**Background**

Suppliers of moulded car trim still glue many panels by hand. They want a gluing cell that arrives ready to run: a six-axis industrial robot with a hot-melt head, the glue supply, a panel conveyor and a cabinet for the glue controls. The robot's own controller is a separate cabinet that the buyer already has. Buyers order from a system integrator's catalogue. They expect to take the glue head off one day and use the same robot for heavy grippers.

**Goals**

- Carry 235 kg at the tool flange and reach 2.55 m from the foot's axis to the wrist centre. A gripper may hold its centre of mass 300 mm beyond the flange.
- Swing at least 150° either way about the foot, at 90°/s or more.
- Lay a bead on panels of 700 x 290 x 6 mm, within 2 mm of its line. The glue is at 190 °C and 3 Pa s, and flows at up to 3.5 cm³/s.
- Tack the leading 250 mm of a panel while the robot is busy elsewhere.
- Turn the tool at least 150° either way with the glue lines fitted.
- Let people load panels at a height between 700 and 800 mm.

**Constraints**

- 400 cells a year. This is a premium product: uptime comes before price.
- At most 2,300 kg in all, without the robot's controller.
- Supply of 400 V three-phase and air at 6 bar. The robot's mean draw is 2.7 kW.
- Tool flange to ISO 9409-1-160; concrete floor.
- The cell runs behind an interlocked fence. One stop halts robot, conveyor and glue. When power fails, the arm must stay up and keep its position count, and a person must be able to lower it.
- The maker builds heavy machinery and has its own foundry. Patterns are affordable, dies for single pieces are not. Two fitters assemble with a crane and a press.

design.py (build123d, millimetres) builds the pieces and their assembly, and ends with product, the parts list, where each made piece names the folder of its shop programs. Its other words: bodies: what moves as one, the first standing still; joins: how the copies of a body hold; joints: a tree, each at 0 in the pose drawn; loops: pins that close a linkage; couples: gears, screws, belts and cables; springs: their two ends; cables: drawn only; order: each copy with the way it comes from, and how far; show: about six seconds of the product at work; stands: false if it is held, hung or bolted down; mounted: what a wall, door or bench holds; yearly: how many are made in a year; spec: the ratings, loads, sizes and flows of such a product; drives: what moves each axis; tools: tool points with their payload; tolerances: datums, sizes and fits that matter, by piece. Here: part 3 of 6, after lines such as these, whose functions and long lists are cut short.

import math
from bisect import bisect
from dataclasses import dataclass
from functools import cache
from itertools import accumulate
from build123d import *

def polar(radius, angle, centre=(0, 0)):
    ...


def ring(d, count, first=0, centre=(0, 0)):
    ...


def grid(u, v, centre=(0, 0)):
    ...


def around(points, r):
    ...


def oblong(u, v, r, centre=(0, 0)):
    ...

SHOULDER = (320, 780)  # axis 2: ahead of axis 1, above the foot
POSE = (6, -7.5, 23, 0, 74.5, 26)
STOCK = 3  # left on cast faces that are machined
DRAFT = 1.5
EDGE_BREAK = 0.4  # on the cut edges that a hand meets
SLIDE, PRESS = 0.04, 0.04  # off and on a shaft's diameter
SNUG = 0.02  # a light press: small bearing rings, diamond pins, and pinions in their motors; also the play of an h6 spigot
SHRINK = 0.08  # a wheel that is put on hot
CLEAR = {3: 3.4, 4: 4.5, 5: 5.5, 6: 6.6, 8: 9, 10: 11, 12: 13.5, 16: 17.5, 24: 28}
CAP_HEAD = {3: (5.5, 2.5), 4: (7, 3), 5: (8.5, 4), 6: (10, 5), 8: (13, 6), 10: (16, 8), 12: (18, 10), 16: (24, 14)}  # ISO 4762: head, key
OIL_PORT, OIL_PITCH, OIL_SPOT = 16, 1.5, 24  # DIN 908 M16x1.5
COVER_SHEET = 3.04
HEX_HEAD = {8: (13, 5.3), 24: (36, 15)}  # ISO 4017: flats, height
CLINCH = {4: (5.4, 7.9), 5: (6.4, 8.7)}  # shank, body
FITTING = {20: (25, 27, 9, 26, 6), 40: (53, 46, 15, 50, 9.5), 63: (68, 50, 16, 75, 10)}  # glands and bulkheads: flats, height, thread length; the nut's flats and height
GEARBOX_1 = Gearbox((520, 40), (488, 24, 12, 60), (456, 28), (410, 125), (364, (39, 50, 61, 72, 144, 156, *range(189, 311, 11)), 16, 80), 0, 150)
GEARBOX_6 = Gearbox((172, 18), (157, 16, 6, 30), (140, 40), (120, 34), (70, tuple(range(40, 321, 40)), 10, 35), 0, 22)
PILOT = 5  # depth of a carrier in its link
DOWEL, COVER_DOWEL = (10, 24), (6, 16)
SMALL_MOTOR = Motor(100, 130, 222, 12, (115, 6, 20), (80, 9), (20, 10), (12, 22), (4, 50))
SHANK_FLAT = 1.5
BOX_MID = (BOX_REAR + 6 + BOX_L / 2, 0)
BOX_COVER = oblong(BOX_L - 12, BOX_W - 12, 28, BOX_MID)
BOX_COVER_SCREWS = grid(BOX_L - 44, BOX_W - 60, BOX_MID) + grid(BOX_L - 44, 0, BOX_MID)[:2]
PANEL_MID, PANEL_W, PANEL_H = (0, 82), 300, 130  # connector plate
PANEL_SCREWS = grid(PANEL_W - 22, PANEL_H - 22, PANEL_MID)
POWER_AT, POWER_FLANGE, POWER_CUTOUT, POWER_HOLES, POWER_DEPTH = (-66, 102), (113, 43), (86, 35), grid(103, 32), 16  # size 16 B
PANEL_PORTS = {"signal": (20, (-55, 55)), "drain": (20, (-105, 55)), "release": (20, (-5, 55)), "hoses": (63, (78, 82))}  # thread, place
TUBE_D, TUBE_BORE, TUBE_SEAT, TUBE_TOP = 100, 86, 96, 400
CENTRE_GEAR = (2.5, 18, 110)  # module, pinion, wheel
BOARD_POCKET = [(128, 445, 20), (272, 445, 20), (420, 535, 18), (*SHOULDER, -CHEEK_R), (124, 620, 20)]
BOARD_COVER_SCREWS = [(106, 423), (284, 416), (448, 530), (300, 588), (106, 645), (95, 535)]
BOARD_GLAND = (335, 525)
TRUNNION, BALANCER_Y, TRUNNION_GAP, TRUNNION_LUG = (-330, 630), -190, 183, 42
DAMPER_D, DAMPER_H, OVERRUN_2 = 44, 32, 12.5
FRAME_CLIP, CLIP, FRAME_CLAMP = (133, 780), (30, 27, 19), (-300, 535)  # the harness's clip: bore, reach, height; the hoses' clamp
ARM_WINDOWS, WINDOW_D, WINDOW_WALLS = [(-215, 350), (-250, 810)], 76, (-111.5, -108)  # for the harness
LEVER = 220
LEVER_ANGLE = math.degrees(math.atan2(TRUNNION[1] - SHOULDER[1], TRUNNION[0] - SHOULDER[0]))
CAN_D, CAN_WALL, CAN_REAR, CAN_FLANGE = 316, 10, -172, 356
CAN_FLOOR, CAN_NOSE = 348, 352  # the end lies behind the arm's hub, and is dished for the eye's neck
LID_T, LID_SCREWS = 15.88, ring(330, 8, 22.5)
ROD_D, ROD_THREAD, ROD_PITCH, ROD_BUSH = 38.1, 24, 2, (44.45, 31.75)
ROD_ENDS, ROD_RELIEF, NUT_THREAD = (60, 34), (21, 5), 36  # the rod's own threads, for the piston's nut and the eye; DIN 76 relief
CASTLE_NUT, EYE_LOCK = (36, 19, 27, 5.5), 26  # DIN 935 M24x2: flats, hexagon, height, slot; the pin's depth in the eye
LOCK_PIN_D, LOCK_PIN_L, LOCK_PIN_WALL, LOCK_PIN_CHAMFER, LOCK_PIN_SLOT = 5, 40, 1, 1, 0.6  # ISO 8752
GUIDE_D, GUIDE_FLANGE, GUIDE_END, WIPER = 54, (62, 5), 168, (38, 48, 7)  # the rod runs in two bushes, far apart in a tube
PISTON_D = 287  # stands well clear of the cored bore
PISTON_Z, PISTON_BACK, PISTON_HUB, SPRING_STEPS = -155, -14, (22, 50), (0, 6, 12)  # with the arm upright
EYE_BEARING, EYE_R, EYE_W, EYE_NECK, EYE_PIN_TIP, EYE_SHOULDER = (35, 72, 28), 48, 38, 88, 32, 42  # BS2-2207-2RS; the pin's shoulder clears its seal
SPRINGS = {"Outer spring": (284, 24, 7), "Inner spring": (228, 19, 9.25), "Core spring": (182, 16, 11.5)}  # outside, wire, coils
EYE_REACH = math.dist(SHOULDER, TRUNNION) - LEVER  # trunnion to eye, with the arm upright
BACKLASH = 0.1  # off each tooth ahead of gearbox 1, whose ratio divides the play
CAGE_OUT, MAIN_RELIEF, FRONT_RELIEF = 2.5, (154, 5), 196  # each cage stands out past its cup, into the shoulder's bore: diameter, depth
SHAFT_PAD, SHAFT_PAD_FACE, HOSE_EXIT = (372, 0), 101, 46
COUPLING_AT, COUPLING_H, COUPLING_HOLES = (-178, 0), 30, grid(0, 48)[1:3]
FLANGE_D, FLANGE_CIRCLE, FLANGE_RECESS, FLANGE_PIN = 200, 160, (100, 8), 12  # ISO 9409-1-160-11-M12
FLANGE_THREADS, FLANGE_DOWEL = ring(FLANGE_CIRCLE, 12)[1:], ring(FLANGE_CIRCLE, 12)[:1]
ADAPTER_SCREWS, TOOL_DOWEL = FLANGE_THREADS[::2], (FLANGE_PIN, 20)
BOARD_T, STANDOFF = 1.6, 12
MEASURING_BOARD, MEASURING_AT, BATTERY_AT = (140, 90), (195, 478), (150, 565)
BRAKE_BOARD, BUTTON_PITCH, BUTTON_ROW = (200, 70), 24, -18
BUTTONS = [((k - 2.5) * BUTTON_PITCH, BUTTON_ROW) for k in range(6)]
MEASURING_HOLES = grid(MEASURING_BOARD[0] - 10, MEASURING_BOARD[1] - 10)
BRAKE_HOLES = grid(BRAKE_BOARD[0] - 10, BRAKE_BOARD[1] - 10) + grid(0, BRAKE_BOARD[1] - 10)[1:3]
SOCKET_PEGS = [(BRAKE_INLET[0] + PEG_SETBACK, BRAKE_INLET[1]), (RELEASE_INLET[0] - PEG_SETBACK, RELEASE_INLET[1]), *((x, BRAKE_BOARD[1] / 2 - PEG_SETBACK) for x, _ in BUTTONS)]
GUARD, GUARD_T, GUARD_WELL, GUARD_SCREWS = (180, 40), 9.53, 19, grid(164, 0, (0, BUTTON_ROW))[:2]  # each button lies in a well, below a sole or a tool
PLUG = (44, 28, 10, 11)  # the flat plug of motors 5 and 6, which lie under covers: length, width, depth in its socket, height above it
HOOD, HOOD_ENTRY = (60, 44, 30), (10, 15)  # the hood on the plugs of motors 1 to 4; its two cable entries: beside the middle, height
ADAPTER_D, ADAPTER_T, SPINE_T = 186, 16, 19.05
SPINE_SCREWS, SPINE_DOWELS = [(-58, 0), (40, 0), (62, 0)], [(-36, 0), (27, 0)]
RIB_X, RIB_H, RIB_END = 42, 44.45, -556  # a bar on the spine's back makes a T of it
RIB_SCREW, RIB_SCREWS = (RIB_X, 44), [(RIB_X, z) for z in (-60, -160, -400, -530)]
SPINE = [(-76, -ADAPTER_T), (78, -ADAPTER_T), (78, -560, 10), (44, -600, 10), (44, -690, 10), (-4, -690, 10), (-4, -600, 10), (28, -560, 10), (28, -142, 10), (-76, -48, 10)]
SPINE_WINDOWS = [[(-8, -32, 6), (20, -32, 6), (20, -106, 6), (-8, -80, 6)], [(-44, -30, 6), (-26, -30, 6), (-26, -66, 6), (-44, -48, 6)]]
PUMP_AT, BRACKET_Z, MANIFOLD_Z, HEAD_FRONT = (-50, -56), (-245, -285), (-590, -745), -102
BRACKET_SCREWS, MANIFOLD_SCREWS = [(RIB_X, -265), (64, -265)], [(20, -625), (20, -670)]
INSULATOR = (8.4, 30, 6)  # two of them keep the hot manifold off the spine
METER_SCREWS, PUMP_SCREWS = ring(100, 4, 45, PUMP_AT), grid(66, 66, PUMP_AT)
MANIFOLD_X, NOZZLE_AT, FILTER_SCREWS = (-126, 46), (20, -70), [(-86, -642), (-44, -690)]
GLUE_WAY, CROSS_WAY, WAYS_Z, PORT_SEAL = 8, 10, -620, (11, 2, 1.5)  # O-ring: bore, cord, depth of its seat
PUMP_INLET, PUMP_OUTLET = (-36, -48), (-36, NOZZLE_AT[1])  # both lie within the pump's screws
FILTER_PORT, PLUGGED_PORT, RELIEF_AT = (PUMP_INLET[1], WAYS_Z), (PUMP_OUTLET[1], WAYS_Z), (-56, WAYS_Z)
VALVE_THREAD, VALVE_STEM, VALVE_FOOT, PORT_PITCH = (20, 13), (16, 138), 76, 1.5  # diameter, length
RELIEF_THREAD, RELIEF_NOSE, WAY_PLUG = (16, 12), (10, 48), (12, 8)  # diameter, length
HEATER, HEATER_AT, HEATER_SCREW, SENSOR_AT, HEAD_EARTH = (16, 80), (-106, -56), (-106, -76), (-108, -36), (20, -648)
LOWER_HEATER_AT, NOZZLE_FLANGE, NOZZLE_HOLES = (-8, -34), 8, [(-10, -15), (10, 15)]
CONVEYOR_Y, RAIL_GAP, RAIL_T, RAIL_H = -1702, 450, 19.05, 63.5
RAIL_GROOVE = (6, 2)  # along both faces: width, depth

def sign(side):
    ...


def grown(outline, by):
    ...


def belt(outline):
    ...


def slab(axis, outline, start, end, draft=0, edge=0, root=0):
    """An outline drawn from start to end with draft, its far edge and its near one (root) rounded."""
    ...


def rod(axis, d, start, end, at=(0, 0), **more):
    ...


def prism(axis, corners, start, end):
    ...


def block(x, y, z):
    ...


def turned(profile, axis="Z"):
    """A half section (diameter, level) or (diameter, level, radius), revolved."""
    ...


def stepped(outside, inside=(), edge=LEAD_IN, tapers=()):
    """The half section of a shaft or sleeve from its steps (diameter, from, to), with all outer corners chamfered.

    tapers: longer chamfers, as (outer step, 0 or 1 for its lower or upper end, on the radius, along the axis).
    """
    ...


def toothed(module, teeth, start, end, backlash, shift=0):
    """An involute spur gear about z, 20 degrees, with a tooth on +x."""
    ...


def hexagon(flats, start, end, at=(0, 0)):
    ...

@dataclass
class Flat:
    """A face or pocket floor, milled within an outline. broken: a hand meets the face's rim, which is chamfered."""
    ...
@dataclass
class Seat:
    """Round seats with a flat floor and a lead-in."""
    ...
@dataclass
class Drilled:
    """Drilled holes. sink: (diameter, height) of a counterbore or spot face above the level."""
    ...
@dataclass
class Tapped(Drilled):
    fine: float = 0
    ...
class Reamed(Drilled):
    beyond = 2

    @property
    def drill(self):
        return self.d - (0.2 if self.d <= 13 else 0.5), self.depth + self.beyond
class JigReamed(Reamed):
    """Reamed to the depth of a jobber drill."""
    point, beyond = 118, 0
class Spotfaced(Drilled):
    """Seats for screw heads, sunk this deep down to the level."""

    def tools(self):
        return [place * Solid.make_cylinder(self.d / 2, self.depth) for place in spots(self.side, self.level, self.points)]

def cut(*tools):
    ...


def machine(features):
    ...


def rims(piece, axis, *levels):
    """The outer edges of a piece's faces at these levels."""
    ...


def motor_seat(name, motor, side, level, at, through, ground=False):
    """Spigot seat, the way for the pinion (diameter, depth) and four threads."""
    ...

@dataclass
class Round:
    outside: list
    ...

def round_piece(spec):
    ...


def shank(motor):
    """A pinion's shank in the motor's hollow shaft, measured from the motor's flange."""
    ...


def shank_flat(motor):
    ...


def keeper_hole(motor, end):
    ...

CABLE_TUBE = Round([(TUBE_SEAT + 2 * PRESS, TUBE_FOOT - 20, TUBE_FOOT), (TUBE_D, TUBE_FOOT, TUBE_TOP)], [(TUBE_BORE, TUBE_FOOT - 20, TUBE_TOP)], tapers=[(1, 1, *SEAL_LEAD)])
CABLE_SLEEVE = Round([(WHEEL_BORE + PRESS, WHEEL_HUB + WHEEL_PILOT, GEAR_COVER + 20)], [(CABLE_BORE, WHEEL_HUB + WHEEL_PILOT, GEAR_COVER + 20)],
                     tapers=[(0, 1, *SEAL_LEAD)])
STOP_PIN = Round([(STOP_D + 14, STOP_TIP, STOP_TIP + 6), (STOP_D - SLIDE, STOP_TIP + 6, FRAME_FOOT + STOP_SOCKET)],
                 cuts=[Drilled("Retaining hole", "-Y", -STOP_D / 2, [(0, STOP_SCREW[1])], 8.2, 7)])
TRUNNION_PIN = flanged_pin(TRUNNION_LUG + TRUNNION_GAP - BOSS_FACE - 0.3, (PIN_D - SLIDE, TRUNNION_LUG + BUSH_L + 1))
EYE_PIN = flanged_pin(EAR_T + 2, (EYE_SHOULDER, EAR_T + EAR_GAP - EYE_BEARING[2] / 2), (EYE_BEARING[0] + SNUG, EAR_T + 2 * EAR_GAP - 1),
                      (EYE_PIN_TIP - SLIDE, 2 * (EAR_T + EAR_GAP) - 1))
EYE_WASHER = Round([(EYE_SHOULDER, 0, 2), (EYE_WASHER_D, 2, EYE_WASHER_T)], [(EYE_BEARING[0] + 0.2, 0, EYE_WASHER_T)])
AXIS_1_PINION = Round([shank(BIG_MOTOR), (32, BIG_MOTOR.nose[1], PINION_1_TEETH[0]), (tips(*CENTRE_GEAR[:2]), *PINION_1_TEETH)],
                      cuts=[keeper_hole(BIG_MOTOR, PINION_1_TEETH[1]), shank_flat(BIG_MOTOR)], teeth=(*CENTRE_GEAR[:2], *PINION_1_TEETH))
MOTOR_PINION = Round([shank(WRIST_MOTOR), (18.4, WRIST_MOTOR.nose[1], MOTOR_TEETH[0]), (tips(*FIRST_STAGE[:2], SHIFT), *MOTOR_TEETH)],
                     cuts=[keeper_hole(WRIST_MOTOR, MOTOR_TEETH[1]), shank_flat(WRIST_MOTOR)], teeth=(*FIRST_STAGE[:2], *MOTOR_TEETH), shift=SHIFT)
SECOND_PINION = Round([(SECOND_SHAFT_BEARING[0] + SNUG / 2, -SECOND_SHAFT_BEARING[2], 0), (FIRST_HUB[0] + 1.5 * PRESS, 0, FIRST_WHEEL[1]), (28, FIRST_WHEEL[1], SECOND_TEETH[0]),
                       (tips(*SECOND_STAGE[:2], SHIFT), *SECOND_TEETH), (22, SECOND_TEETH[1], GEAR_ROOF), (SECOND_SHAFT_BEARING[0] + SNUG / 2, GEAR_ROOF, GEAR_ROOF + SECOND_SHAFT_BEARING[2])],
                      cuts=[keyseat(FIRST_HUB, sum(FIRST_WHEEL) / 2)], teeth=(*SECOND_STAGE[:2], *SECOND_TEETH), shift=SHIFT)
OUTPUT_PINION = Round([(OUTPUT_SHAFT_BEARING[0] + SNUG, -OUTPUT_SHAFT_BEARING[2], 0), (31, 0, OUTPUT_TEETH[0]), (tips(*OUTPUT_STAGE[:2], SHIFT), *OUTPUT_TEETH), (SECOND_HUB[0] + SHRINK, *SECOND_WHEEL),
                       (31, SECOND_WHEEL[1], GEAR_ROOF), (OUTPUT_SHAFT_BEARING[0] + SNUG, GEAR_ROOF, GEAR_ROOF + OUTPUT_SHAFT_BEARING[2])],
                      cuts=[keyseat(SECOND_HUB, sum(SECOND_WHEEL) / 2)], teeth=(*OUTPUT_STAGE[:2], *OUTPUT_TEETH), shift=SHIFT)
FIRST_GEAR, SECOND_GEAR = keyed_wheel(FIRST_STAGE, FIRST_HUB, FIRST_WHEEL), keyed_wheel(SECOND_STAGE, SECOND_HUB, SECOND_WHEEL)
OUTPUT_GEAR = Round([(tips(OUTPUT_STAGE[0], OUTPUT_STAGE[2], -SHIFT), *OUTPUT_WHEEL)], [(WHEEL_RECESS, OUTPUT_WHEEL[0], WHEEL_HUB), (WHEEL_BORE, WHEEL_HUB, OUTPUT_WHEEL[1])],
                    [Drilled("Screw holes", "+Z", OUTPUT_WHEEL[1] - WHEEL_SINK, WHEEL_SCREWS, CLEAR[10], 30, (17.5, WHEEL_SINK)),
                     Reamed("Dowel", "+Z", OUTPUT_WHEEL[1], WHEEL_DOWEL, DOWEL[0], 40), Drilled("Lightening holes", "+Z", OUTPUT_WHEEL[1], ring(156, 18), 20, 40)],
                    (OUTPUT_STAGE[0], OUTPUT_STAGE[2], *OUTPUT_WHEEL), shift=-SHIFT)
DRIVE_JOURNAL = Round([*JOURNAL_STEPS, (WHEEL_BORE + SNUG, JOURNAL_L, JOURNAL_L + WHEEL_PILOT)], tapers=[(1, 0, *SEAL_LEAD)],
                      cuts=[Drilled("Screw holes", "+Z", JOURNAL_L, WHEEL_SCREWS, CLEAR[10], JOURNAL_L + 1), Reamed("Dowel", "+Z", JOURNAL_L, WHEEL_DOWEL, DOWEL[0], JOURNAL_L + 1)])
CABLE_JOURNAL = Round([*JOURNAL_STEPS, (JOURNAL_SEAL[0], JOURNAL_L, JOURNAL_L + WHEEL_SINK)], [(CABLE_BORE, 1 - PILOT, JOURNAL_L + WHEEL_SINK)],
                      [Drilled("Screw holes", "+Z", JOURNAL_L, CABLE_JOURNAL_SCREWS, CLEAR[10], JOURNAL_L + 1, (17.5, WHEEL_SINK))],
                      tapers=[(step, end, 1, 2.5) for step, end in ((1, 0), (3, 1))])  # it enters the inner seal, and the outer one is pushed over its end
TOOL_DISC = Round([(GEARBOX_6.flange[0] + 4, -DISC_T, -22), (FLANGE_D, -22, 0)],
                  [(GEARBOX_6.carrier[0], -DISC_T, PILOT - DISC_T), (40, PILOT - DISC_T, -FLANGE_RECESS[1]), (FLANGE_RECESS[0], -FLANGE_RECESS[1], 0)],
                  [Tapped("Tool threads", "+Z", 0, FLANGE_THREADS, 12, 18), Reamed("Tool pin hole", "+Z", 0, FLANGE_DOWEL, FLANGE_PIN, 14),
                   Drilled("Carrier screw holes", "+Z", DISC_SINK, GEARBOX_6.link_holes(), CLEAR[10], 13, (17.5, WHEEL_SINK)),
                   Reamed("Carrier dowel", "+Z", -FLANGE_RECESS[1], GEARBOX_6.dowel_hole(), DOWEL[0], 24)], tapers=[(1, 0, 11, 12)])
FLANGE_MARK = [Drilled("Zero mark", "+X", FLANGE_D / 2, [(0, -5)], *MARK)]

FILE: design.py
HEAD_ADAPTER = Round([(ADAPTER_D, -ADAPTER_T, 0), (FLANGE_RECESS[0] - SLIDE, 0, 6)], [(40, -ADAPTER_T, 6)],
                     [Drilled("Flange screw holes", "+Z", 0, ADAPTER_SCREWS, CLEAR[12], ADAPTER_T + 1), Reamed("Pin hole", "+Z", 0, FLANGE_DOWEL, FLANGE_PIN, TOOL_DOWEL[1] / 2),
                      Drilled("Spine screw holes", "+Z", -9, SPINE_SCREWS + [RIB_SCREW], CLEAR[8], 8, (14, 15)), Reamed("Spine dowels", "+Z", 6, SPINE_DOWELS, COVER_DOWEL[0], ADAPTER_T + 7)])


def make_cable_tube():
    return round_piece(CABLE_TUBE)


def make_cable_sleeve():
    return round_piece(CABLE_SLEEVE)


def make_stop_pin():
    return round_piece(STOP_PIN)


def make_trunnion_pin():
    return round_piece(TRUNNION_PIN)


def make_eye_pin():
    return round_piece(EYE_PIN)


def make_eye_washer():
    return round_piece(EYE_WASHER)


def make_axis_1_pinion():
    return round_piece(AXIS_1_PINION)


def make_motor_pinion():
    return round_piece(MOTOR_PINION)


def make_second_pinion_shaft():
    return round_piece(SECOND_PINION)


def make_output_pinion_shaft():
    return round_piece(OUTPUT_PINION)


def make_first_wheel():
    return round_piece(FIRST_GEAR)


def make_second_wheel():
    return round_piece(SECOND_GEAR)


def make_output_wheel():
    return round_piece(OUTPUT_GEAR)


def make_drive_journal():
    return round_piece(DRIVE_JOURNAL)


def make_cable_journal():
    return round_piece(CABLE_JOURNAL)


def make_tool_flange():
    with BuildPart() as flange:
        add(round_piece(TOOL_DISC))
        machine(FLANGE_MARK)
    return flange.part


def make_head_adapter():
    return round_piece(HEAD_ADAPTER)


# ================================================================ Inside the balancer
ROD_L = round(EYE_REACH - EYE_NECK - PISTON_Z - PISTON_HUB[1])
PISTON_ROD = Round([(ROD_THREAD, -ROD_ENDS[0], 0), (ROD_D, 0, ROD_L), (ROD_THREAD, ROD_L, ROD_L + ROD_ENDS[1])], tapers=[(0, 0, 1.5, 1.5), (2, 1, 1.5, 1.5)])
# Nut and eye are tightened on the rod's shoulders to 400 N m and pinned: the nut at its next slot, the eye through a hole that is then drilled in both; it is listed with each
NUT_SEAT = PISTON_HUB[0] - PISTON_HUB[1]
ROD_LOCKS = [(0, NUT_SEAT - sum(CASTLE_NUT[1:3]) / 2), (0, ROD_L + EYE_LOCK)]
ROD_CUTS = [Drilled("Lock pin holes", "+X", ROD_THREAD / 2, ROD_LOCKS, LOCK_PIN_D, ROD_THREAD + 1), Drilled("Tommy hole", "+X", ROD_D / 2, [(0, 20)], 14, ROD_D + 1)]
PISTON_CUTS = [Flat("Rod face", "+Z", PISTON_HUB[1], [(0, 0, 60)]), Flat("Back", "-Z", PISTON_BACK, [(0, 0, CAN_D / 2)]),
               Drilled("Screw hole", "-Z", PISTON_HUB[0], [(0, 0)], 24.5, 29, (48, 3))]
EYE_CUTS = [*(Flat("Side", side, sign(side) * EYE_W / 2, [(0, 0, EYE_R + 1)], 10) for side in ("+Y", "-Y")),
            Seat("Bearing seat", "-Y", -EYE_W / 2, [(0, 0)], EYE_BEARING[1] - SNUG, (EYE_W + EYE_BEARING[2]) / 2),
            Flat("Rod face", "-Z", -EYE_NECK, [(0, 0, 45)]), Tapped("Rod thread", "-Z", -EYE_NECK, [(0, 0)], ROD_THREAD, ROD_ENDS[1] + 4, fine=ROD_PITCH)]
EYE_NECK_D = 44
EYE_JIG_CUTS = [Drilled("Lock pin hole", "+X", EYE_NECK_D / 2, [(0, EYE_LOCK - EYE_NECK)], LOCK_PIN_D, EYE_NECK_D + 1)]
GUIDE_BUSHES = (GUIDE_END, CAN_NOSE - WIPER[2] - ROD_BUSH[1])
ROD_GUIDE = Round([(GUIDE_D - 2, GUIDE_END, CAN_NOSE - 36), (GUIDE_D + SHRINK, CAN_NOSE - 36, CAN_NOSE - GUIDE_FLANGE[1]), (GUIDE_FLANGE[0], CAN_NOSE - GUIDE_FLANGE[1], CAN_NOSE)],
                  [(ROD_BUSH[0], GUIDE_END, GUIDE_END + ROD_BUSH[1]), (41, GUIDE_END + ROD_BUSH[1], GUIDE_BUSHES[1]),  # packed with grease between the bushes
                   (ROD_BUSH[0], GUIDE_BUSHES[1], CAN_NOSE - WIPER[2]), (WIPER[1], CAN_NOSE - WIPER[2], CAN_NOSE)])


def make_rod_guide():
    return round_piece(ROD_GUIDE)


def make_rod_wiper():
    _, outside, w = WIPER
    return turned([(ROD_D + 3, 0), (outside - 1, 0), (outside, 0.1 * w), (outside, w), (ROD_D + 5, w), (ROD_D, w + 3), (ROD_D, w + 2), (ROD_D + 3, w - 2)])


def make_piston_rod():
    with BuildPart() as bar:
        add(round_piece(PISTON_ROD))
        cut(Pos(Z=ROD_L) * sleeve(ROD_RELIEF[0], ROD_D, ROD_RELIEF[1]))
        machine(ROD_CUTS)
    return bar.part


@cache
def piston_casting():
    """z = 0 is the outer spring's seat; each spring has a step to centre it."""
    rim, (floor, top) = PISTON_D, PISTON_HUB
    (outer, inner, core), (_, low, high) = (d - 2 * wire - 2 for d, wire, _ in SPRINGS.values()), SPRING_STEPS
    return turned([(0, floor - 2), (90, floor - 2, 10), (164, PISTON_BACK - STOCK), (rim, PISTON_BACK - STOCK), (rim - 1, 0, 2), (outer, 0), (outer - 2, low, 2), (inner, low),
                   (inner - 2, high, 2), (core, high), (core - 2, high + 8, 4), (90, top + STOCK), (0, top + STOCK)])


def make_piston():
    with BuildPart() as piston:
        add(piston_casting())
        machine(PISTON_CUTS)
    return piston.part


@cache
def eye_casting():
    with BuildPart() as eye:
        add([rod("Y", 2 * EYE_R, 0, s * (EYE_W / 2 + 2), draft=DRAFT) for s in (-1, 1)])
        add(turned([(0, -EYE_NECK - STOCK), (EYE_NECK_D, -EYE_NECK - 1.8), (EYE_NECK_D, -30), (0, -30)]))
        cut(*(rod("Y", EYE_BEARING[1] - 7, 0, s * 30, draft=-2) for s in (-1, 1)))
    return eye.part


def make_rod_eye():
    with BuildPart() as eye:
        add(eye_casting())
        machine(EYE_CUTS + EYE_JIG_CUTS)
    return eye.part


def sleeve(bore, outside, length):
    with BuildPart() as tube:
        with BuildSketch():
            Circle(outside / 2)
            Circle(bore / 2, mode=Mode.SUBTRACT)
        extrude(amount=length)
    return tube.part


EYE_NOW = polar(LEVER, LEVER_ANGLE - POSE[1], SHOULDER)
ROD_START = math.dist(EYE_NOW, TRUNNION) - EYE_NECK - ROD_L
PISTON_NOW = ROD_START - PISTON_HUB[1]
SPRING_SEATS = {name: (PISTON_NOW + step, CAN_FLOOR + step) for name, step in zip(SPRINGS, SPRING_STEPS)}


def coil(name):
    (d, wire, _), (start, end) = SPRINGS[name], SPRING_SEATS[name]
    return sleeve(d - 2 * wire, d, end - start)


def make_outer_spring():
    return coil("Outer spring")


def make_inner_spring():
    return coil("Inner spring")


def make_core_spring():
    return coil("Core spring")


# ================================================================ Flat pieces and boards
def plate(outline, thickness, *holes):
    """holes: (diameter, points)."""
    with BuildPart() as flat:
        with BuildSketch():
            add(Face(belt(outline)))
            for d, points in holes:
                with Locations(*points):
                    Circle(d / 2, mode=Mode.SUBTRACT)
        extrude(amount=thickness)
    return flat.part


def dressed(blank, thickness):
    """A panel that is too large to tumble: its outline is bevelled on both faces."""
    with BuildPart() as panel:
        add(blank)
        chamfer(rims(panel, "Z", 0, thickness), EDGE_BREAK)
    return panel.part


def shifted(points, by):
    return [(u + by[0], v + by[1]) for u, v in points]


def crosswise(points):
    """From the brake board to the base, where it lies along y."""
    return shifted([(-v, u) for u, v in points], BOX_MID)


BATTERY_SCREWS = grid(66, 0, BATTERY_AT)[:2]
POWER_SCREWS = shifted(POWER_HOLES, POWER_AT)
LID_CUTS = [Tapped("Jack thread", "+Z", LID_T, [(0, 0)], 12, LID_T + 4)]  # vents the can; a jack screw here takes the springs' load off the eye pin


def lid_blank():
    return dressed(plate(around(LID_SCREWS, 16), LID_T, (12, LID_SCREWS)), LID_T)


def make_balancer_lid():
    with BuildPart() as lid:
        add(lid_blank())
        machine(LID_CUTS)
    return lid.part


def make_base_cover():
    holes = (CLEAR[6], BOX_COVER_SCREWS), (CLEAR[3], crosswise(BRAKE_HOLES)), (12, crosswise(BUTTONS)), (CLEAR[5], crosswise(GUARD_SCREWS))
    return dressed(plate(BOX_COVER, COVER_SHEET, *holes), COVER_SHEET)


GUARD_CUTS = [Drilled("Wells", "+Z", GUARD_T, BUTTONS, GUARD_WELL, GUARD_T + 1), Drilled("Screw head's way", "+Z", GUARD_T, BRAKE_HOLES[-1:], 7, GUARD_T + 1),
              Tapped("Threads", "-Z", 0, GUARD_SCREWS, 5, GUARD_T + 2)]


def guard_blank():
    return plate(oblong(*GUARD, 8, (0, BUTTON_ROW)), GUARD_T)


def make_button_guard():
    with BuildPart() as guard:
        add(guard_blank())
        machine(GUARD_CUTS)
    return guard.part


def make_connector_plate():
    with BuildPart() as panel:
        add(plate(oblong(PANEL_W, PANEL_H, 10, PANEL_MID), COVER_SHEET, (CLEAR[6], PANEL_SCREWS), (CLINCH[4][0], POWER_SCREWS), *((d + 0.5, [at]) for d, at in PANEL_PORTS.values())))
        cut(slab("Z", oblong(*POWER_CUTOUT, 2, POWER_AT), 0, COVER_SHEET))
    return panel.part


def make_board_cover():
    holes = (CLEAR[6], BOARD_COVER_SCREWS), (CLEAR[3], shifted(MEASURING_HOLES, MEASURING_AT) + BATTERY_SCREWS), (40.5, [BOARD_GLAND])
    return dressed(plate(grown(BOARD_POCKET, 18), COVER_SHEET, *holes), COVER_SHEET)


def make_measuring_board():
    return plate(oblong(*MEASURING_BOARD, 3), BOARD_T, (3.2, MEASURING_HOLES))


def make_brake_release_board():
    return plate(oblong(*BRAKE_BOARD, 3), BOARD_T, (3.2, BRAKE_HOLES), (3, SOCKET_PEGS))


# ================================================================ Bought: motors and reducers
def o_ring_groove(d, z):
    return Pos(Z=z - 2) * sleeve(d - 5, d + 2, 4)


def motor_rooms(motor):
    """Diameter, start and end of the rotor, the brake and the resolver."""
    return [(round(d * motor.square), round(a * motor.length), round(b * motor.length)) for d, a, b in ((0.6, 0.1, 0.6), (0.76, 0.65, 0.78), (0.42, 0.82, 0.9))]

@cache
def make_motor_stator(motor):
    body, (circle, thread, _) = motor.square - 10, motor.screws
    flute = circle / math.sqrt(8) - CAP_HEAD[thread][0] / 2 - 2
    with BuildPart() as stator:
        with BuildSketch():
            Rectangle(motor.square, motor.square)
            Circle(motor.corners / 2, mode=Mode.INTERSECT)
            with Locations(*motor.holes()):
                Circle(CLEAR[thread] / 2, mode=Mode.SUBTRACT)
        extrude(amount=motor.flange)
        seams = (motor.flange, round(0.62 * motor.length), round(0.84 * motor.length), motor.length)
        for start, end, size in zip(seams, seams[1:], (body - 3, body - 1, body)):  # winding, brake housing, connection box
            with BuildSketch(Plane.XY.offset(start)):
                Rectangle(size, size)
                with Locations(*grid(2 * flute + 60, 2 * flute + 60)):
                    RectangleRounded(60, 60, thread, mode=Mode.SUBTRACT)
            extrude(amount=end - start)
        add(rod("Z", motor.spigot[0] - SNUG, 0, -motor.spigot[1], edge=1))
        cut(o_ring_groove(motor.spigot[0], -4.5), rod("Z", motor.nose[0] + 0.1, -20, motor_rooms(motor)[2][2] + 1))
        cut(*(rod("Z", *room) for room in motor_rooms(motor)))
        cut(slab("Z", plug_outline(), motor.length - PLUG[2], motor.length))
    return stator.part


def keeper_thread(motor):
    floor = motor.socket[1] - motor.nose[1]
    return floor, floor + 2.5 * motor.keeper[0]


@cache
def make_motor_rotor(motor):
    (d, start, end), _, resolver = motor_rooms(motor)
    with BuildPart() as rotor:
        add([rod("Z", motor.nose[0], -motor.nose[1], resolver[2]), rod("Z", d - 1.5, start + 0.2, end - 0.2)])
        bore = rod("Z", motor.socket[0], -motor.nose[1], motor.socket[1] - motor.nose[1])
        cut(bore - block((motor.socket[0] / 2 - SHANK_FLAT + 0.02, 30), (-30, 30), (9 - motor.nose[1], 60)))
        cut(rod("Z", motor.keeper[0], *keeper_thread(motor)))
    return rotor.part


@cache
def make_motor_brake(motor):
    d, start, end = motor_rooms(motor)[1]
    return turned(stepped([(d, start, end)], [(motor.nose[0] + 0.2, start, end)]))


@cache
def make_motor_resolver(motor):
    d, start, end = motor_rooms(motor)[2]
    return turned(stepped([(d, start, end)], [(motor.nose[0] + 1, start, end)]))


def plug_outline():
    """One corner is rounder than the others: the plug goes in one way only."""
    length, width = PLUG[:2]
    return [(length / 2 - 10, width / 2 - 10, 10), *oblong(length, width, 3)[1:]]


@cache
def make_motor_plug():
    with BuildPart() as plug:
        add([slab("Z", grown(plug_outline(), SNUG), -PLUG[2], 0), slab("Z", oblong(*HOOD[:2], 4), 0, HOOD[2], edge=3)])
    return plug.part


@cache
def make_flat_plug():
    with BuildPart() as plug:
        add([slab("Z", grown(plug_outline(), SNUG), -PLUG[2], 0), slab("Z", grown(plug_outline(), 2), 0, PLUG[3], edge=2)])
    return plug.part


def make_lead_socket():
    with BuildPart() as socket:
        add([slab("Z", grown(plug_outline(), 3), 0, COUPLING_H), slab("Z", around(COUPLING_HOLES, 7), 0, 3)])
        cut(slab("Z", plug_outline(), COUPLING_H - PLUG[2], COUPLING_H), *(rod("Z", CLEAR[4], 0, 3, at) for at in COUPLING_HOLES))
    return socket.part


@cache
def make_gearbox_case(box):
    (flange, t), (spigot, depth), (carrier, top) = box.flange, box.spigot, box.carrier
    floor = 16 - depth if box is GEARBOX_6 else -depth  # the smallest one carries its motor
    with BuildPart() as case:
        add(turned(stepped([(spigot - SNUG, -depth, 0), (flange, 0, t), (spigot, t, top - PILOT - 3)], edge=1)))
        cut(rod("Z", carrier + 0.1, floor, top), rod("Z", carrier + 10.1, 2, t - 2), o_ring_groove(spigot, -8))
        cut(*(rod("Z", CLEAR[box.case_screws[2]], 0, t, at) for at in box.case_holes))
        if box is GEARBOX_6:
            machine(motor_seat("Motor 6", SMALL_MOTOR, "-Z", -depth, (0, 0), (30, 17))[:2])
            cut(*(rod("Z", SMALL_MOTOR.screws[1], -depth, 15 - depth, at) for at in SMALL_MOTOR.holes()))
    return case.part


CARRIER_THREAD = 28


@cache
def make_gearbox_carrier(box):
    (d, top), t = box.carrier, box.flange[1]
    rear = {GEARBOX_1: -22, GEARBOX_6: -22}.get(box, -box.spigot[1] - 15)
    with BuildPart() as carrier:
        add(turned(stepped([(d - SLIDE, rear, 2.05), (d + 10, 2.05, t - 2.05), (d - SLIDE, t - 2.05, top)], edge=1)))
        cut(rod("Z", box.bore, *((top - 60, top) if box is GEARBOX_1 else (rear, rear + 35))))
        if box is GEARBOX_1:
            cut(rod("Z", TUBE_D + 20, rear, top))
        cut(*(rod("Z", box.link_screws[2], top - CARRIER_THREAD, top, at) for at in box.link_holes()))
        cut(rod("Z", DOWEL[0], top - DOWEL[1] / 2, top, box.dowel_hole()[0]))
    return carrier.part


def make_centre_gear():
    with BuildPart() as gear:
        add([toothed(CENTRE_GEAR[0], CENTRE_GEAR[2], 3, 29, BACKLASH), rod("Z", GEARBOX_1.bore - 0.1, -59.9, 3)])
        cut(rod("Z", TUBE_D + 20, -70, 40))
    return gear.part


@cache
def make_input_gear(motor, box, start, end):
    with BuildPart() as gear:
        add(turned(stepped([shank(motor), (motor.socket[0] + 5, motor.nose[1], start), (box.bore - 0.2, start, end)])))
        machine([keeper_hole(motor, end), shank_flat(motor)])
    return gear.part


# ================================================================ Bought: bearings, seals, fasteners, fittings
@cache
def make_bearing_cup(size):
    d, outside, width = size
    h = (outside - d) / 2
    return turned([(d + 1.25 * h, 0), (outside, 0, 1), (outside, 0.79 * width), (d + 1.65 * h, 0.79 * width)])


@cache
def make_bearing_cone(size):
    d, outside, width = size
    h = (outside - d) / 2
    cage = [(d + 0.6 * h, 0), (d + 0.6 * h, -CAGE_OUT), (d + 1.1 * h, -CAGE_OUT)]
    return turned([(d, 0), *cage, (d + 1.29 * h - 0.06, 0.079 * width), (d + 1.65 * h - 0.06, 0.79 * width), (d + 0.9 * h, 0.9 * width), (d + 0.9 * h, width), (d, width, 1)])


@cache
def make_outer_ring(size):
    d, outside, width = size
    return turned(stepped([(outside, 0, width)], [(d + 0.32 * (outside - d) + 0.1, 0, width)], 0.3))


@cache
def make_inner_ring(size):
    d, outside, width = size
    return sleeve(d, d + 0.32 * (outside - d), width)


@cache
def make_lip_seal(size):
    """z = 0 is the air side."""
    d, outside, w = size
    return turned([(outside - 1, 0), (outside, 0.1 * w), (outside, w), (outside - 5, w), (outside - 5, 0.3 * w), (d + 0.65 * w, 0.3 * w),
                   (d + 0.7 * w, 0.95 * w), (d + 0.45 * w, 0.95 * w), (d, 0.72 * w), (d + 0.42 * w, 0.28 * w), (d + 0.44 * w, 0)])


@cache
def make_o_ring(spigot):
    with BuildPart() as seal:
        Torus((spigot - 2) / 2, 1.5)
    return seal.part


def make_port_seal():
    bore, cord, _ = PORT_SEAL
    with BuildPart() as seal:
        Torus((bore + cord) / 2, cord / 2)
    return seal.part


@cache
def make_cap_screw(d, length):
    head, key = CAP_HEAD[d]
    with BuildPart() as screw:
        add(turned([(0, -length), (d - 1, -length), (d, 0.5 - length), (d, 0), (head, 0), (head, 0.9 * d), (0.88 * head, d), (0, d)]))
        cut(hexagon(key, 0.45 * d, d))
    return screw.part


@cache
def make_countersunk_screw(d, length, head):
    with BuildPart() as screw:
        add(turned([(0, -length), (0.8 * d, -length), (d, d / 10 - length), (d, (d - head) / 2), (head, 0), (0, 0)]))
        cut(hexagon(round(0.6 * d), -0.44 * d, 0))
    return screw.part


@cache
def make_hex_bolt(d, length):
    flats, height = HEX_HEAD[d]
    with BuildPart() as bolt:
        add([hexagon(flats, 0, height), rod("Z", d, -length, 0)])
    return bolt.part


@cache
def make_dowel(d, length):
    return turned(stepped([(d, 0, length)], edge=d / 10))


def make_diamond_pin(d, length):
    """Clocks a piece about its register or its round pin. The shank is pressed in; the head is relieved along x, which points to them."""
    with BuildPart() as pin:
        add(turned([(0, 0), (0.8 * d, 0), (d + SNUG, d / 10), (d + SNUG, length / 2), (d, length / 2), (d, length - d / 10), (0.8 * d, length), (0, length)]))
        cut(*(prism("Z", [(s * u * d, v * d) for u, v in ((0.1, -0.6), (0.4, 0), (0.1, 0.6), (0.8, 0.6), (0.8, -0.6))], length / 2, length) for s in (-1, 1)))
    return pin.part


def make_castle_nut():
    flats, body, height, slot = CASTLE_NUT
    with BuildPart() as nut:
        add([hexagon(flats, 0, body), rod("Z", flats - 2, body, height)])
        cut(rod("Z", ROD_THREAD, 0, height))
        with PolarLocations(0, 6):
            cut(block((ROD_THREAD / 3, flats), (-slot / 2, slot / 2), (body, height)))
    return nut.part


def make_lock_pin():
    with BuildPart() as pin:
        with Locations((0, 0, -LOCK_PIN_L / 2)):
            Cylinder(LOCK_PIN_D / 2, LOCK_PIN_L)
            chamfer(pin.edges().filter_by(GeomType.CIRCLE), LOCK_PIN_CHAMFER, 0.5 * LOCK_PIN_WALL)
            Cylinder(LOCK_PIN_D / 2 - LOCK_PIN_WALL, LOCK_PIN_L, mode=Mode.SUBTRACT)
        with Locations((0, -LOCK_PIN_D / 2, -LOCK_PIN_L / 2)):
            Box(LOCK_PIN_SLOT, LOCK_PIN_D, LOCK_PIN_L, mode=Mode.SUBTRACT)
    return pin.part


GREASE_NIPPLE_D = 6  # thread, major diameter
GREASE_NIPPLE_DEEP = 5.5  # length of the thread
GREASE_NIPPLE_AF = 7  # hexagon, across flats
GREASE_NIPPLE_BODY = 3  # height of the hexagon
GREASE_NIPPLE_ANGLE = 0  # the head's lean from the thread's axis
GREASE_NIPPLE_Z = 3  # height at which the head's axis leaves the thread's
GREASE_NIPPLE_OUT = 0  # along the head's axis to its foot
GREASE_NIPPLE_HEAD = 6.5  # diameter of the head's bead, which the coupler grips


def make_grease_nipple():
    lean = math.radians(GREASE_NIPPLE_ANGLE)
    along = (math.sin(lean), 0, math.cos(lean))
    with BuildPart() as nipple:
        Cylinder(GREASE_NIPPLE_D / 2, GREASE_NIPPLE_DEEP, align=(Align.CENTER, Align.CENTER, Align.MAX))
        chamfer(nipple.edges().group_by(Axis.Z)[0], 0.6)
        with BuildSketch():
            RegularPolygon(GREASE_NIPPLE_AF / 2, 6, major_radius=False, rotation=30)  # a flat faces +x
        extrude(amount=GREASE_NIPPLE_BODY)
        with BuildSketch(Plane(origin=(0, 0, GREASE_NIPPLE_Z), x_dir=(along[2], 0, -along[0]), z_dir=(0, -1, 0))):  # half the head
            f = GREASE_NIPPLE_OUT
            Polygon((0, 0), (3, 0), (3, f), (2.45, f + 1.4), (2.45, f + 2.8), (GREASE_NIPPLE_HEAD / 2, f + 3.8), (GREASE_NIPPLE_HEAD / 2, f + 4.9), (1.6, f + 7.5), (0, f + 7.5), align=None)
        revolve(axis=Axis((0, 0, GREASE_NIPPLE_Z), along))
        with Locations(Plane(origin=(0, 0, GREASE_NIPPLE_Z), x_dir=(along[2], 0, -along[0]), z_dir=along).offset(GREASE_NIPPLE_OUT + 7.5)):
            Cylinder(1, 1, mode=Mode.SUBTRACT)
            with Locations((0, 0, -0.9)):
                Sphere(0.9)  # the ball that closes it
        with Locations((0, 0, -GREASE_NIPPLE_DEEP)):
            Cylinder(1.25, GREASE_NIPPLE_DEEP + GREASE_NIPPLE_Z, align=(Align.CENTER, Align.CENTER, Align.MIN), mode=Mode.SUBTRACT)
    return nipple.part


@cache
def make_key(hub):
    _, width, height, _, length = hub
    with BuildPart() as key:
        with BuildSketch(Plane.YZ):
            SlotOverall(length, width, rotation=90)
        extrude(amount=height)
    return key.part


@cache
def make_oil_plug():
    with BuildPart() as plug:
        add(turned(stepped([(OIL_PORT, -12, 0), (21, 0, 3)])))
        cut(hexagon(8, -4.5, 3))
    return plug.part


@cache
def make_damper():
    return turned(stepped([(DAMPER_D, 0, DAMPER_H)], [(12.5, 0, DAMPER_H - 13), (20, DAMPER_H - 13, DAMPER_H)], 1))


@cache
def make_bulkhead(d, bore=0):
    """A gland or coupling that is screwed through its plate; without a bore, a keyed socket."""
    flats, height, length = FITTING[d][:3]
    with BuildPart() as fitting:
        add([rod("Z", d, -length, 0), hexagon(flats, 0, height / 4), rod("Z", flats - 1, height / 4, height, edge=1)])
        cut(rod("Z", bore, -length, height) if bore else rod("Z", d, 12, height) - block((d / 2 - 2, d), (-1, 1), (0, height)))
    return fitting.part


@cache
def make_bulkhead_nut(d):
    flats, height = FITTING[d][3:]
    with BuildPart() as nut:
        add(hexagon(flats, -height, 0))
        cut(rod("Z", d, -height, 0))
    return nut.part


def make_power_connector():
    insert = grown(oblong(*POWER_CUTOUT, 3), -0.5)
    with BuildPart() as socket:
        add([slab("Z", oblong(*POWER_FLANGE, 4), 0, 4), slab("Z", grown(insert, 4), 4, 29, edge=1), slab("Z", insert, -POWER_DEPTH, 0)])
        cut(slab("Z", insert, 12, 29) - block((38, 45), (-3, 3), (0, 30)), *(rod("Z", CLEAR[4], 0, 4, at) for at in POWER_HOLES))
    return socket.part


def make_drain_elbow():
    with BuildPart() as elbow:
        add([rod("Z", OIL_PORT, -12, 0), rod("Z", 21, 0, 3), hexagon(19, 3, 10), rod("Z", 18, 10, 30, edge=2), rod("X", 10, 0, -32, (0, 20))])
        cut(rod("Z", 9, -12, 25), rod("X", 7, 0, -32, (0, 20)))
    return elbow.part


def make_ring_terminal():
    with BuildPart() as terminal:
        add([slab("Z", [(0, 0, 5), (10, 0, 1.7)], 0, 0.8), rod("X", 4, 9, 19, (0, 2.1))])
        cut(rod("Z", 5.3, 0, 1))
    return terminal.part


def make_harness_clip():
    bore, reach, height = CLIP
    with BuildPart() as clip:
        add([block((-reach, 10), (-10, 10), (0, 2)), rod("Y", bore + 6, -11, 11, (-reach, height))])
        cut(rod("Y", bore, -11, 11, (-reach, height)), rod("Z", 8.4, 0, 2))
    return clip.part


def make_grommet():
    lip = WINDOW_D + 10
    return turned([(CLIP[0], -9, 4), (lip, -9, 2), (lip, -4), (WINDOW_D + 3, -4), (WINDOW_D + 3, 4), (lip, 4), (lip, 9, 2), (CLIP[0], 9, 4)])


@cache
def make_standoff():
    with BuildPart() as post:
        add(hexagon(5.5, 0, STANDOFF))
        cut(rod("Z", 3, 0, STANDOFF))
    return post.part


@cache
def make_button_boot():
    return turned([(0, -COVER_SHEET - 6.5), (5, -COVER_SHEET - 6.5), (5, -COVER_SHEET - 1.5), (13.4, -COVER_SHEET - 1.5), (13.4, -COVER_SHEET), (12, -COVER_SHEET), (12, 0), (17, 0), (15, 5, 3), (0, 5)])


def make_battery():
    with BuildPart() as pack:
        add([slab("Z", oblong(76, 36, 4), 0, 8), slab("Z", oblong(56, 36, 4), 8, 30, edge=6)])
        cut(*(rod("Z", 3, 0, 8, at) for at in grid(66, 0)[:2]))
    return pack.part


HEATED_HOSE_D, SERVICE_LINE_D, CONDUIT_D = 28, 16, 50  # both lines lie side by side in the conduit's 45 bore
HOSES, HOSE_PITCH, HOSE_RISE, CLAMP_H = {1: HEATED_HOSE_D, -1: SERVICE_LINE_D}, 44, 44, 62


@cache
def make_twin_clamp():
    with BuildPart() as clamp:
        add([rod("Z", 30, 0, 26), slab("Z", oblong(84, 30, 4), 26, CLAMP_H)])
        cut(rod("Z", CLEAR[10], 0, CLAMP_H), *(rod("Y", d + 0.5, -20, 20, (s * HOSE_PITCH / 2, HOSE_RISE)) for s, d in HOSES.items()))
    return clamp.part


def make_hose_swivel():
    with BuildPart() as swivel:
        add([slab("Z", oblong(98, 60, 6), 0, 12), rod("Z", CONDUIT_D + 7, 12, 50, edge=2)])
        cut(rod("Z", HOSE_EXIT, 0, 50), *(rod("Z", CLEAR[10], 0, 12, at) for at in grid(76, 0)[:2]))
    return swivel.part


# ================================================================ Glue head
SPINE_FRONT = -SPINE_T / 2
MANIFOLD_BACK, RIB_BACK = SPINE_FRONT - INSULATOR[2], RIB_H - SPINE_FRONT
RIB_CUTS = [Tapped("Adapter thread", "+Z", -ADAPTER_T, [RIB_SCREW], 8, 21), Drilled("Screw holes", "+Y", RIB_BACK, RIB_SCREWS + BRACKET_SCREWS[:1], CLEAR[8], RIB_H + 1)]
SPINE_CUTS = [Tapped("Adapter threads", "+Z", -ADAPTER_T, SPINE_SCREWS, 8, 21), JigReamed("Dowels", "+Z", -ADAPTER_T, SPINE_DOWELS, COVER_DOWEL[0], COVER_DOWEL[1] / 2),
              Tapped("Earth thread", "+Y", -SPINE_FRONT, [HEAD_EARTH], 5, 11), Tapped("Rib threads", "+Y", -SPINE_FRONT, RIB_SCREWS, 8, SPINE_T + 3),
              Drilled("Screw holes", "-Y", SPINE_FRONT, BRACKET_SCREWS + MANIFOLD_SCREWS, CLEAR[8], SPINE_T + 1)]
BRACKET = oblong(212, SPINE_FRONT - HEAD_FRONT, 8, (-30, (SPINE_FRONT + HEAD_FRONT) / 2))
LINE_GUIDES = [(-120, -80), (-106, -56), (-120, -32)]
BRACKET_CUTS = [Seat("Motor and pump register", "+Z", BRACKET_Z[0], [PUMP_AT], 46, 41), Tapped("Motor threads", "+Z", BRACKET_Z[0], METER_SCREWS, 6, 14),
                Drilled("Line guides", "+Z", BRACKET_Z[0], LINE_GUIDES, 11, 41), Tapped("Spine threads", "+Y", SPINE_FRONT, BRACKET_SCREWS, 8, 19)]
MANIFOLD = [(MANIFOLD_X[1] - 6, MANIFOLD_Z[0] - 6, 6), (MANIFOLD_X[0] + 6, MANIFOLD_Z[0] - 6, 6), (MANIFOLD_X[0] + 104, MANIFOLD_Z[1] + 100, 100), (MANIFOLD_X[1] - 6, MANIFOLD_Z[1] + 6, 6)]
GLUE_PORTS = [("+X", MANIFOLD_X[1], [FILTER_PORT]), ("+Z", MANIFOLD_Z[0], [PUMP_INLET, PUMP_OUTLET]), ("-Z", MANIFOLD_Z[1], [NOZZLE_AT])]
HEATER_BORES, HEATER_LUG = [("+Z", MANIFOLD_Z[0], HEATER_AT), ("-Z", MANIFOLD_Z[1], LOWER_HEATER_AT)], (0, HEATER_SCREW[1] - HEATER_AT[1])
MANIFOLD_CUTS = [Tapped("Spine threads", "+Y", MANIFOLD_BACK, MANIFOLD_SCREWS, 8, 19), Tapped("Pump threads", "+Z", MANIFOLD_Z[0], PUMP_SCREWS, 6, 14),
                 Tapped("Valve thread", "+Z", MANIFOLD_Z[0], [NOZZLE_AT], VALVE_THREAD[0], VALVE_THREAD[1] + 3, fine=PORT_PITCH),
                 Reamed("Valve bore", "+Z", MANIFOLD_Z[0], [NOZZLE_AT], VALVE_STEM[0], VALVE_STEM[1] + 1),
                 Drilled("Pump ports", "+Z", MANIFOLD_Z[0], [PUMP_INLET, PUMP_OUTLET], GLUE_WAY, MANIFOLD_Z[0] - WAYS_Z),
                 Drilled("Filter passage", "+X", MANIFOLD_X[1], [FILTER_PORT], CROSS_WAY, MANIFOLD_X[1] - RELIEF_AT[0]),
                 Tapped("Plug thread", "+X", MANIFOLD_X[1], [PLUGGED_PORT], WAY_PLUG[0], WAY_PLUG[1] + 4, fine=PORT_PITCH),
                 Drilled("Valve passage", "+X", MANIFOLD_X[1], [PLUGGED_PORT], CROSS_WAY, MANIFOLD_X[1] - RELIEF_AT[0] + 6), Tapped("Filter threads", "+X", MANIFOLD_X[1], FILTER_SCREWS, 8, 14),
                 # the relief valve's nose stands in the valve's passage, and it spills into the filter's
                 Tapped("Relief thread", "+Y", MANIFOLD_BACK, [RELIEF_AT], RELIEF_THREAD[0], RELIEF_THREAD[1] + 3, fine=PORT_PITCH),
                 Drilled("Relief chamber", "+Y", MANIFOLD_BACK, [RELIEF_AT], 14, 39), Reamed("Relief seat", "+Y", MANIFOLD_BACK, [RELIEF_AT], RELIEF_NOSE[0], RELIEF_NOSE[1] + 4),
                 Tapped("Nozzle threads", "-Z", MANIFOLD_Z[1], shifted(NOZZLE_HOLES, NOZZLE_AT), 5, 14), Drilled("Nozzle passage", "-Z", MANIFOLD_Z[1], [NOZZLE_AT], 5, 15),
                 *(Spotfaced("Seal seats", side, level - sign(side) * PORT_SEAL[2], ports, PORT_SEAL[0] + 2 * PORT_SEAL[1], PORT_SEAL[2]) for side, level, ports in GLUE_PORTS),
                 *(feature for side, level, point in HEATER_BORES for feature in (
                     Reamed("Heater bore", side, level, [point], HEATER[0], HEATER[1] + 1), Tapped("Heater thread", side, level, shifted([point], HEATER_LUG), 5, 11))),
                 Tapped("Sensor thread", "+Z", MANIFOLD_Z[0], [SENSOR_AT], 8, 15)]
NOZZLE_D, NOZZLE_BORE, NOZZLE_RUNS, NOZZLE_BEND = 16, 4, (10, 56), (48, 36)  # straight runs; angle and radius
NOZZLE_TIP, ORIFICE = 12, 1.5  # a sprung ball behind the orifice keeps the melt in and the air out, and isn't drawn


def spine_blank():
    with BuildPart() as spine:
        add(prism("Y", SPINE, SPINE_FRONT, -SPINE_FRONT))
        cut(*(prism("Y", window, -20, 20) for window in SPINE_WINDOWS))
        chamfer(rims(spine, "Y", SPINE_FRONT, -SPINE_FRONT), EDGE_BREAK)
    return spine.part


def make_head_spine():
    with BuildPart() as spine:
        add(spine_blank())
        machine(SPINE_CUTS)
    return spine.part


def make_spine_rib():
    with BuildPart() as rib:
        add(block((RIB_X - SPINE_T / 2, RIB_X + SPINE_T / 2), (-SPINE_FRONT, RIB_BACK), (RIB_END, -ADAPTER_T)))
        machine(RIB_CUTS)
    return rib.part


def make_pump_bracket():
    with BuildPart() as bracket:
        add(slab("Z", BRACKET, *BRACKET_Z))
        machine(BRACKET_CUTS)
    return bracket.part


def make_manifold():
    with BuildPart() as manifold:
        add(slab("Y", MANIFOLD, MANIFOLD_BACK, HEAD_FRONT))
        machine(MANIFOLD_CUTS)
    return manifold.part


def make_metering_motor():
    with BuildPart() as motor:
        add([slab("Z", oblong(88, 88, 8), 0, 10), rod("Z", 46 - SLIDE, -12, 0)])
        add(slab("Z", around(ring(84, 8, 22.5), 4), 10, 172, edge=3))
        add(slab("Z", oblong(36, 40, 5, (-26, 0)), 130, 188, edge=4))
        cut(*(rod("Z", CLEAR[6], 0, 10, at) for at in ring(100, 4, 45)))
    return motor.part


def make_metering_pump():
    """Stands on the manifold; its drive lantern reaches up into the bracket."""
    with BuildPart() as pump:
        add([slab("Z", oblong(84, 84, 6), 0, 14), slab("Z", oblong(84, 52, 6), 14, 76, edge=3)])
        add([rod("Z", 52, 76, 135, edge=3), rod("Z", 46 - SLIDE, 135, BRACKET_Z[0] - 12 - MANIFOLD_Z[0])])
        cut(*(rod("Z", CLEAR[6], 0, 14, at) for at in grid(66, 66)))
    return pump.part


def make_valve_body():
    """Drawn open, without its needle and seals"""
    (d, length), (stem, tip), waist = VALVE_THREAD, VALVE_STEM, WAYS_Z - MANIFOLD_Z[0]
    with BuildPart() as valve:
        add(turned(stepped([(stem - SLIDE, -tip, waist - 8), (12, waist - 8, -length), (d, -length, 0), (46, 0, VALVE_FOOT)])))
        cut(*(block((-30, 30), (s * 20.5, s * 30), (VALVE_FOOT - 26, VALVE_FOOT - 6)) for s in (-1, 1)))
        cut(rod("X", 6, -stem, stem, (0, waist)), rod("Z", NOZZLE_BORE, -tip, waist))
    return valve.part


def make_glue_valve():
    return turned(stepped([(36, 0, 8), (46, 8, 62), (38, 62, 70), (46, 70, 168), (24, 168, 200)], edge=1.5))


def make_relief_valve():
    (d, length), (nose, tip) = RELIEF_THREAD, RELIEF_NOSE
    with BuildPart() as valve:
        add([turned(stepped([(nose - SLIDE, -tip, -length), (d, -length, 0), (18, 0, 36)])), hexagon(22, 0, 10)])
    return valve.part


def make_way_plug():
    d, length = WAY_PLUG
    with BuildPart() as plug:
        add(turned(stepped([(d, -length, 0)])))
        cut(hexagon(6, -4, 0))
    return plug.part


HEAD_INLET = Plane((MANIFOLD_X[1] + 66, -56, -586), z_dir=(1, 0, 1)).location
UNION_THREAD, UNION = (22, 14), (58, 100)  # diameter, length


def make_filter_block():
    """Drawn in the head's frame."""
    x, bottom = MANIFOLD_X[1], -720
    with BuildPart() as body:
        add([slab("Y", oblong(138, 128, 14, (x + 69, bottom + 64)), -100, -14, edge=4, root=4), HEAD_INLET * rod("Z", 46, -34, 0, edge=3)])
        cut(HEAD_INLET * rod("Z", UNION_THREAD[0], -UNION_THREAD[1] - 4, 0), HEAD_INLET * rod("Z", 50, 0, 30), slab("Y", oblong(52, 40, 6, (x + 58, bottom)), -101, -60))
        add(hexagon(27, bottom + 6, bottom + 20, (x + 58, -80)))  # the filter's cap lies in the notch
        cut(*(tool for at in FILTER_SCREWS for tool in (rod("X", CLEAR[8], x, x + 20, at), rod("X", 15, x + 19, x + 140, at))))
    return body.part


def make_hose_union():
    (d, length), (cuff, end) = UNION_THREAD, UNION
    with BuildPart() as union:
        add([turned(stepped([(d, -length, 12), (cuff, 12, end)], edge=1, tapers=[(1, 0, 10, 40)])), hexagon(32, 0, 12)])
        cut(rod("Z", GLUE_WAY, -length, end))
    return union.part


def make_heater():
    d, length = HEATER
    with BuildPart() as heater:
        add([rod("Z", d - SLIDE, 0, -length, edge=1), slab("Z", [(0, 0, 10), (*HEATER_LUG, 6)], 0, 2), rod("Z", d - 2, 2, 20, edge=2)])
        cut(rod("Z", CLEAR[5], 0, 2, HEATER_LUG))
    return heater.part


def make_sensor():
    with BuildPart() as sensor:
        add([rod("Z", 8, -12, 0), hexagon(13, 0, 6), rod("Z", 10, 6, 20)])
    return sensor.part


def make_nozzle():
    angle, radius = NOZZLE_BEND
    with BuildPart() as nozzle:
        with BuildLine(Plane.XZ) as path:
            first = Line((0, 0), (0, -NOZZLE_RUNS[0]))
            bend = JernArc(first @ 1, first % 1, radius, angle)
            last = Line(bend @ 1, bend @ 1 + (bend % 1) * NOZZLE_RUNS[1])
        with BuildSketch():
            Circle(NOZZLE_D / 2)
            Circle(NOZZLE_BORE / 2, mode=Mode.SUBTRACT)
        sweep(path=path.line)
        with Locations(Plane(last @ 1, z_dir=last % 1)):
            add(turned([(NOZZLE_BORE + 1, 0), (NOZZLE_D - 2, 0), (ORIFICE + 2, NOZZLE_TIP), (ORIFICE, NOZZLE_TIP), (ORIFICE, NOZZLE_TIP - 3), (NOZZLE_BORE + 1, NOZZLE_TIP - 6)]))
        add(slab("Z", [circle for at in NOZZLE_HOLES for circle in ((*at, 6), (0, 0, 13))], -NOZZLE_FLANGE, 0))
        cut(rod("Z", NOZZLE_BORE, -NOZZLE_FLANGE, 0), *(rod("Z", CLEAR[5], -NOZZLE_FLANGE, 0, at) for at in NOZZLE_HOLES))
    return nozzle.part


# ================================================================ Conveyor. Rails, blocks and bed have z = 0 at the rollers' axes
RAIL_SECTION = [(s * (RAIL_T / 2 - sunk), s * z / 2) for s in (1, -1) for w, deep in [RAIL_GROOVE] for sunk, z in ((0, -RAIL_H), (0, -w), (deep, -w), (deep, w), (0, w), (0, RAIL_H))]
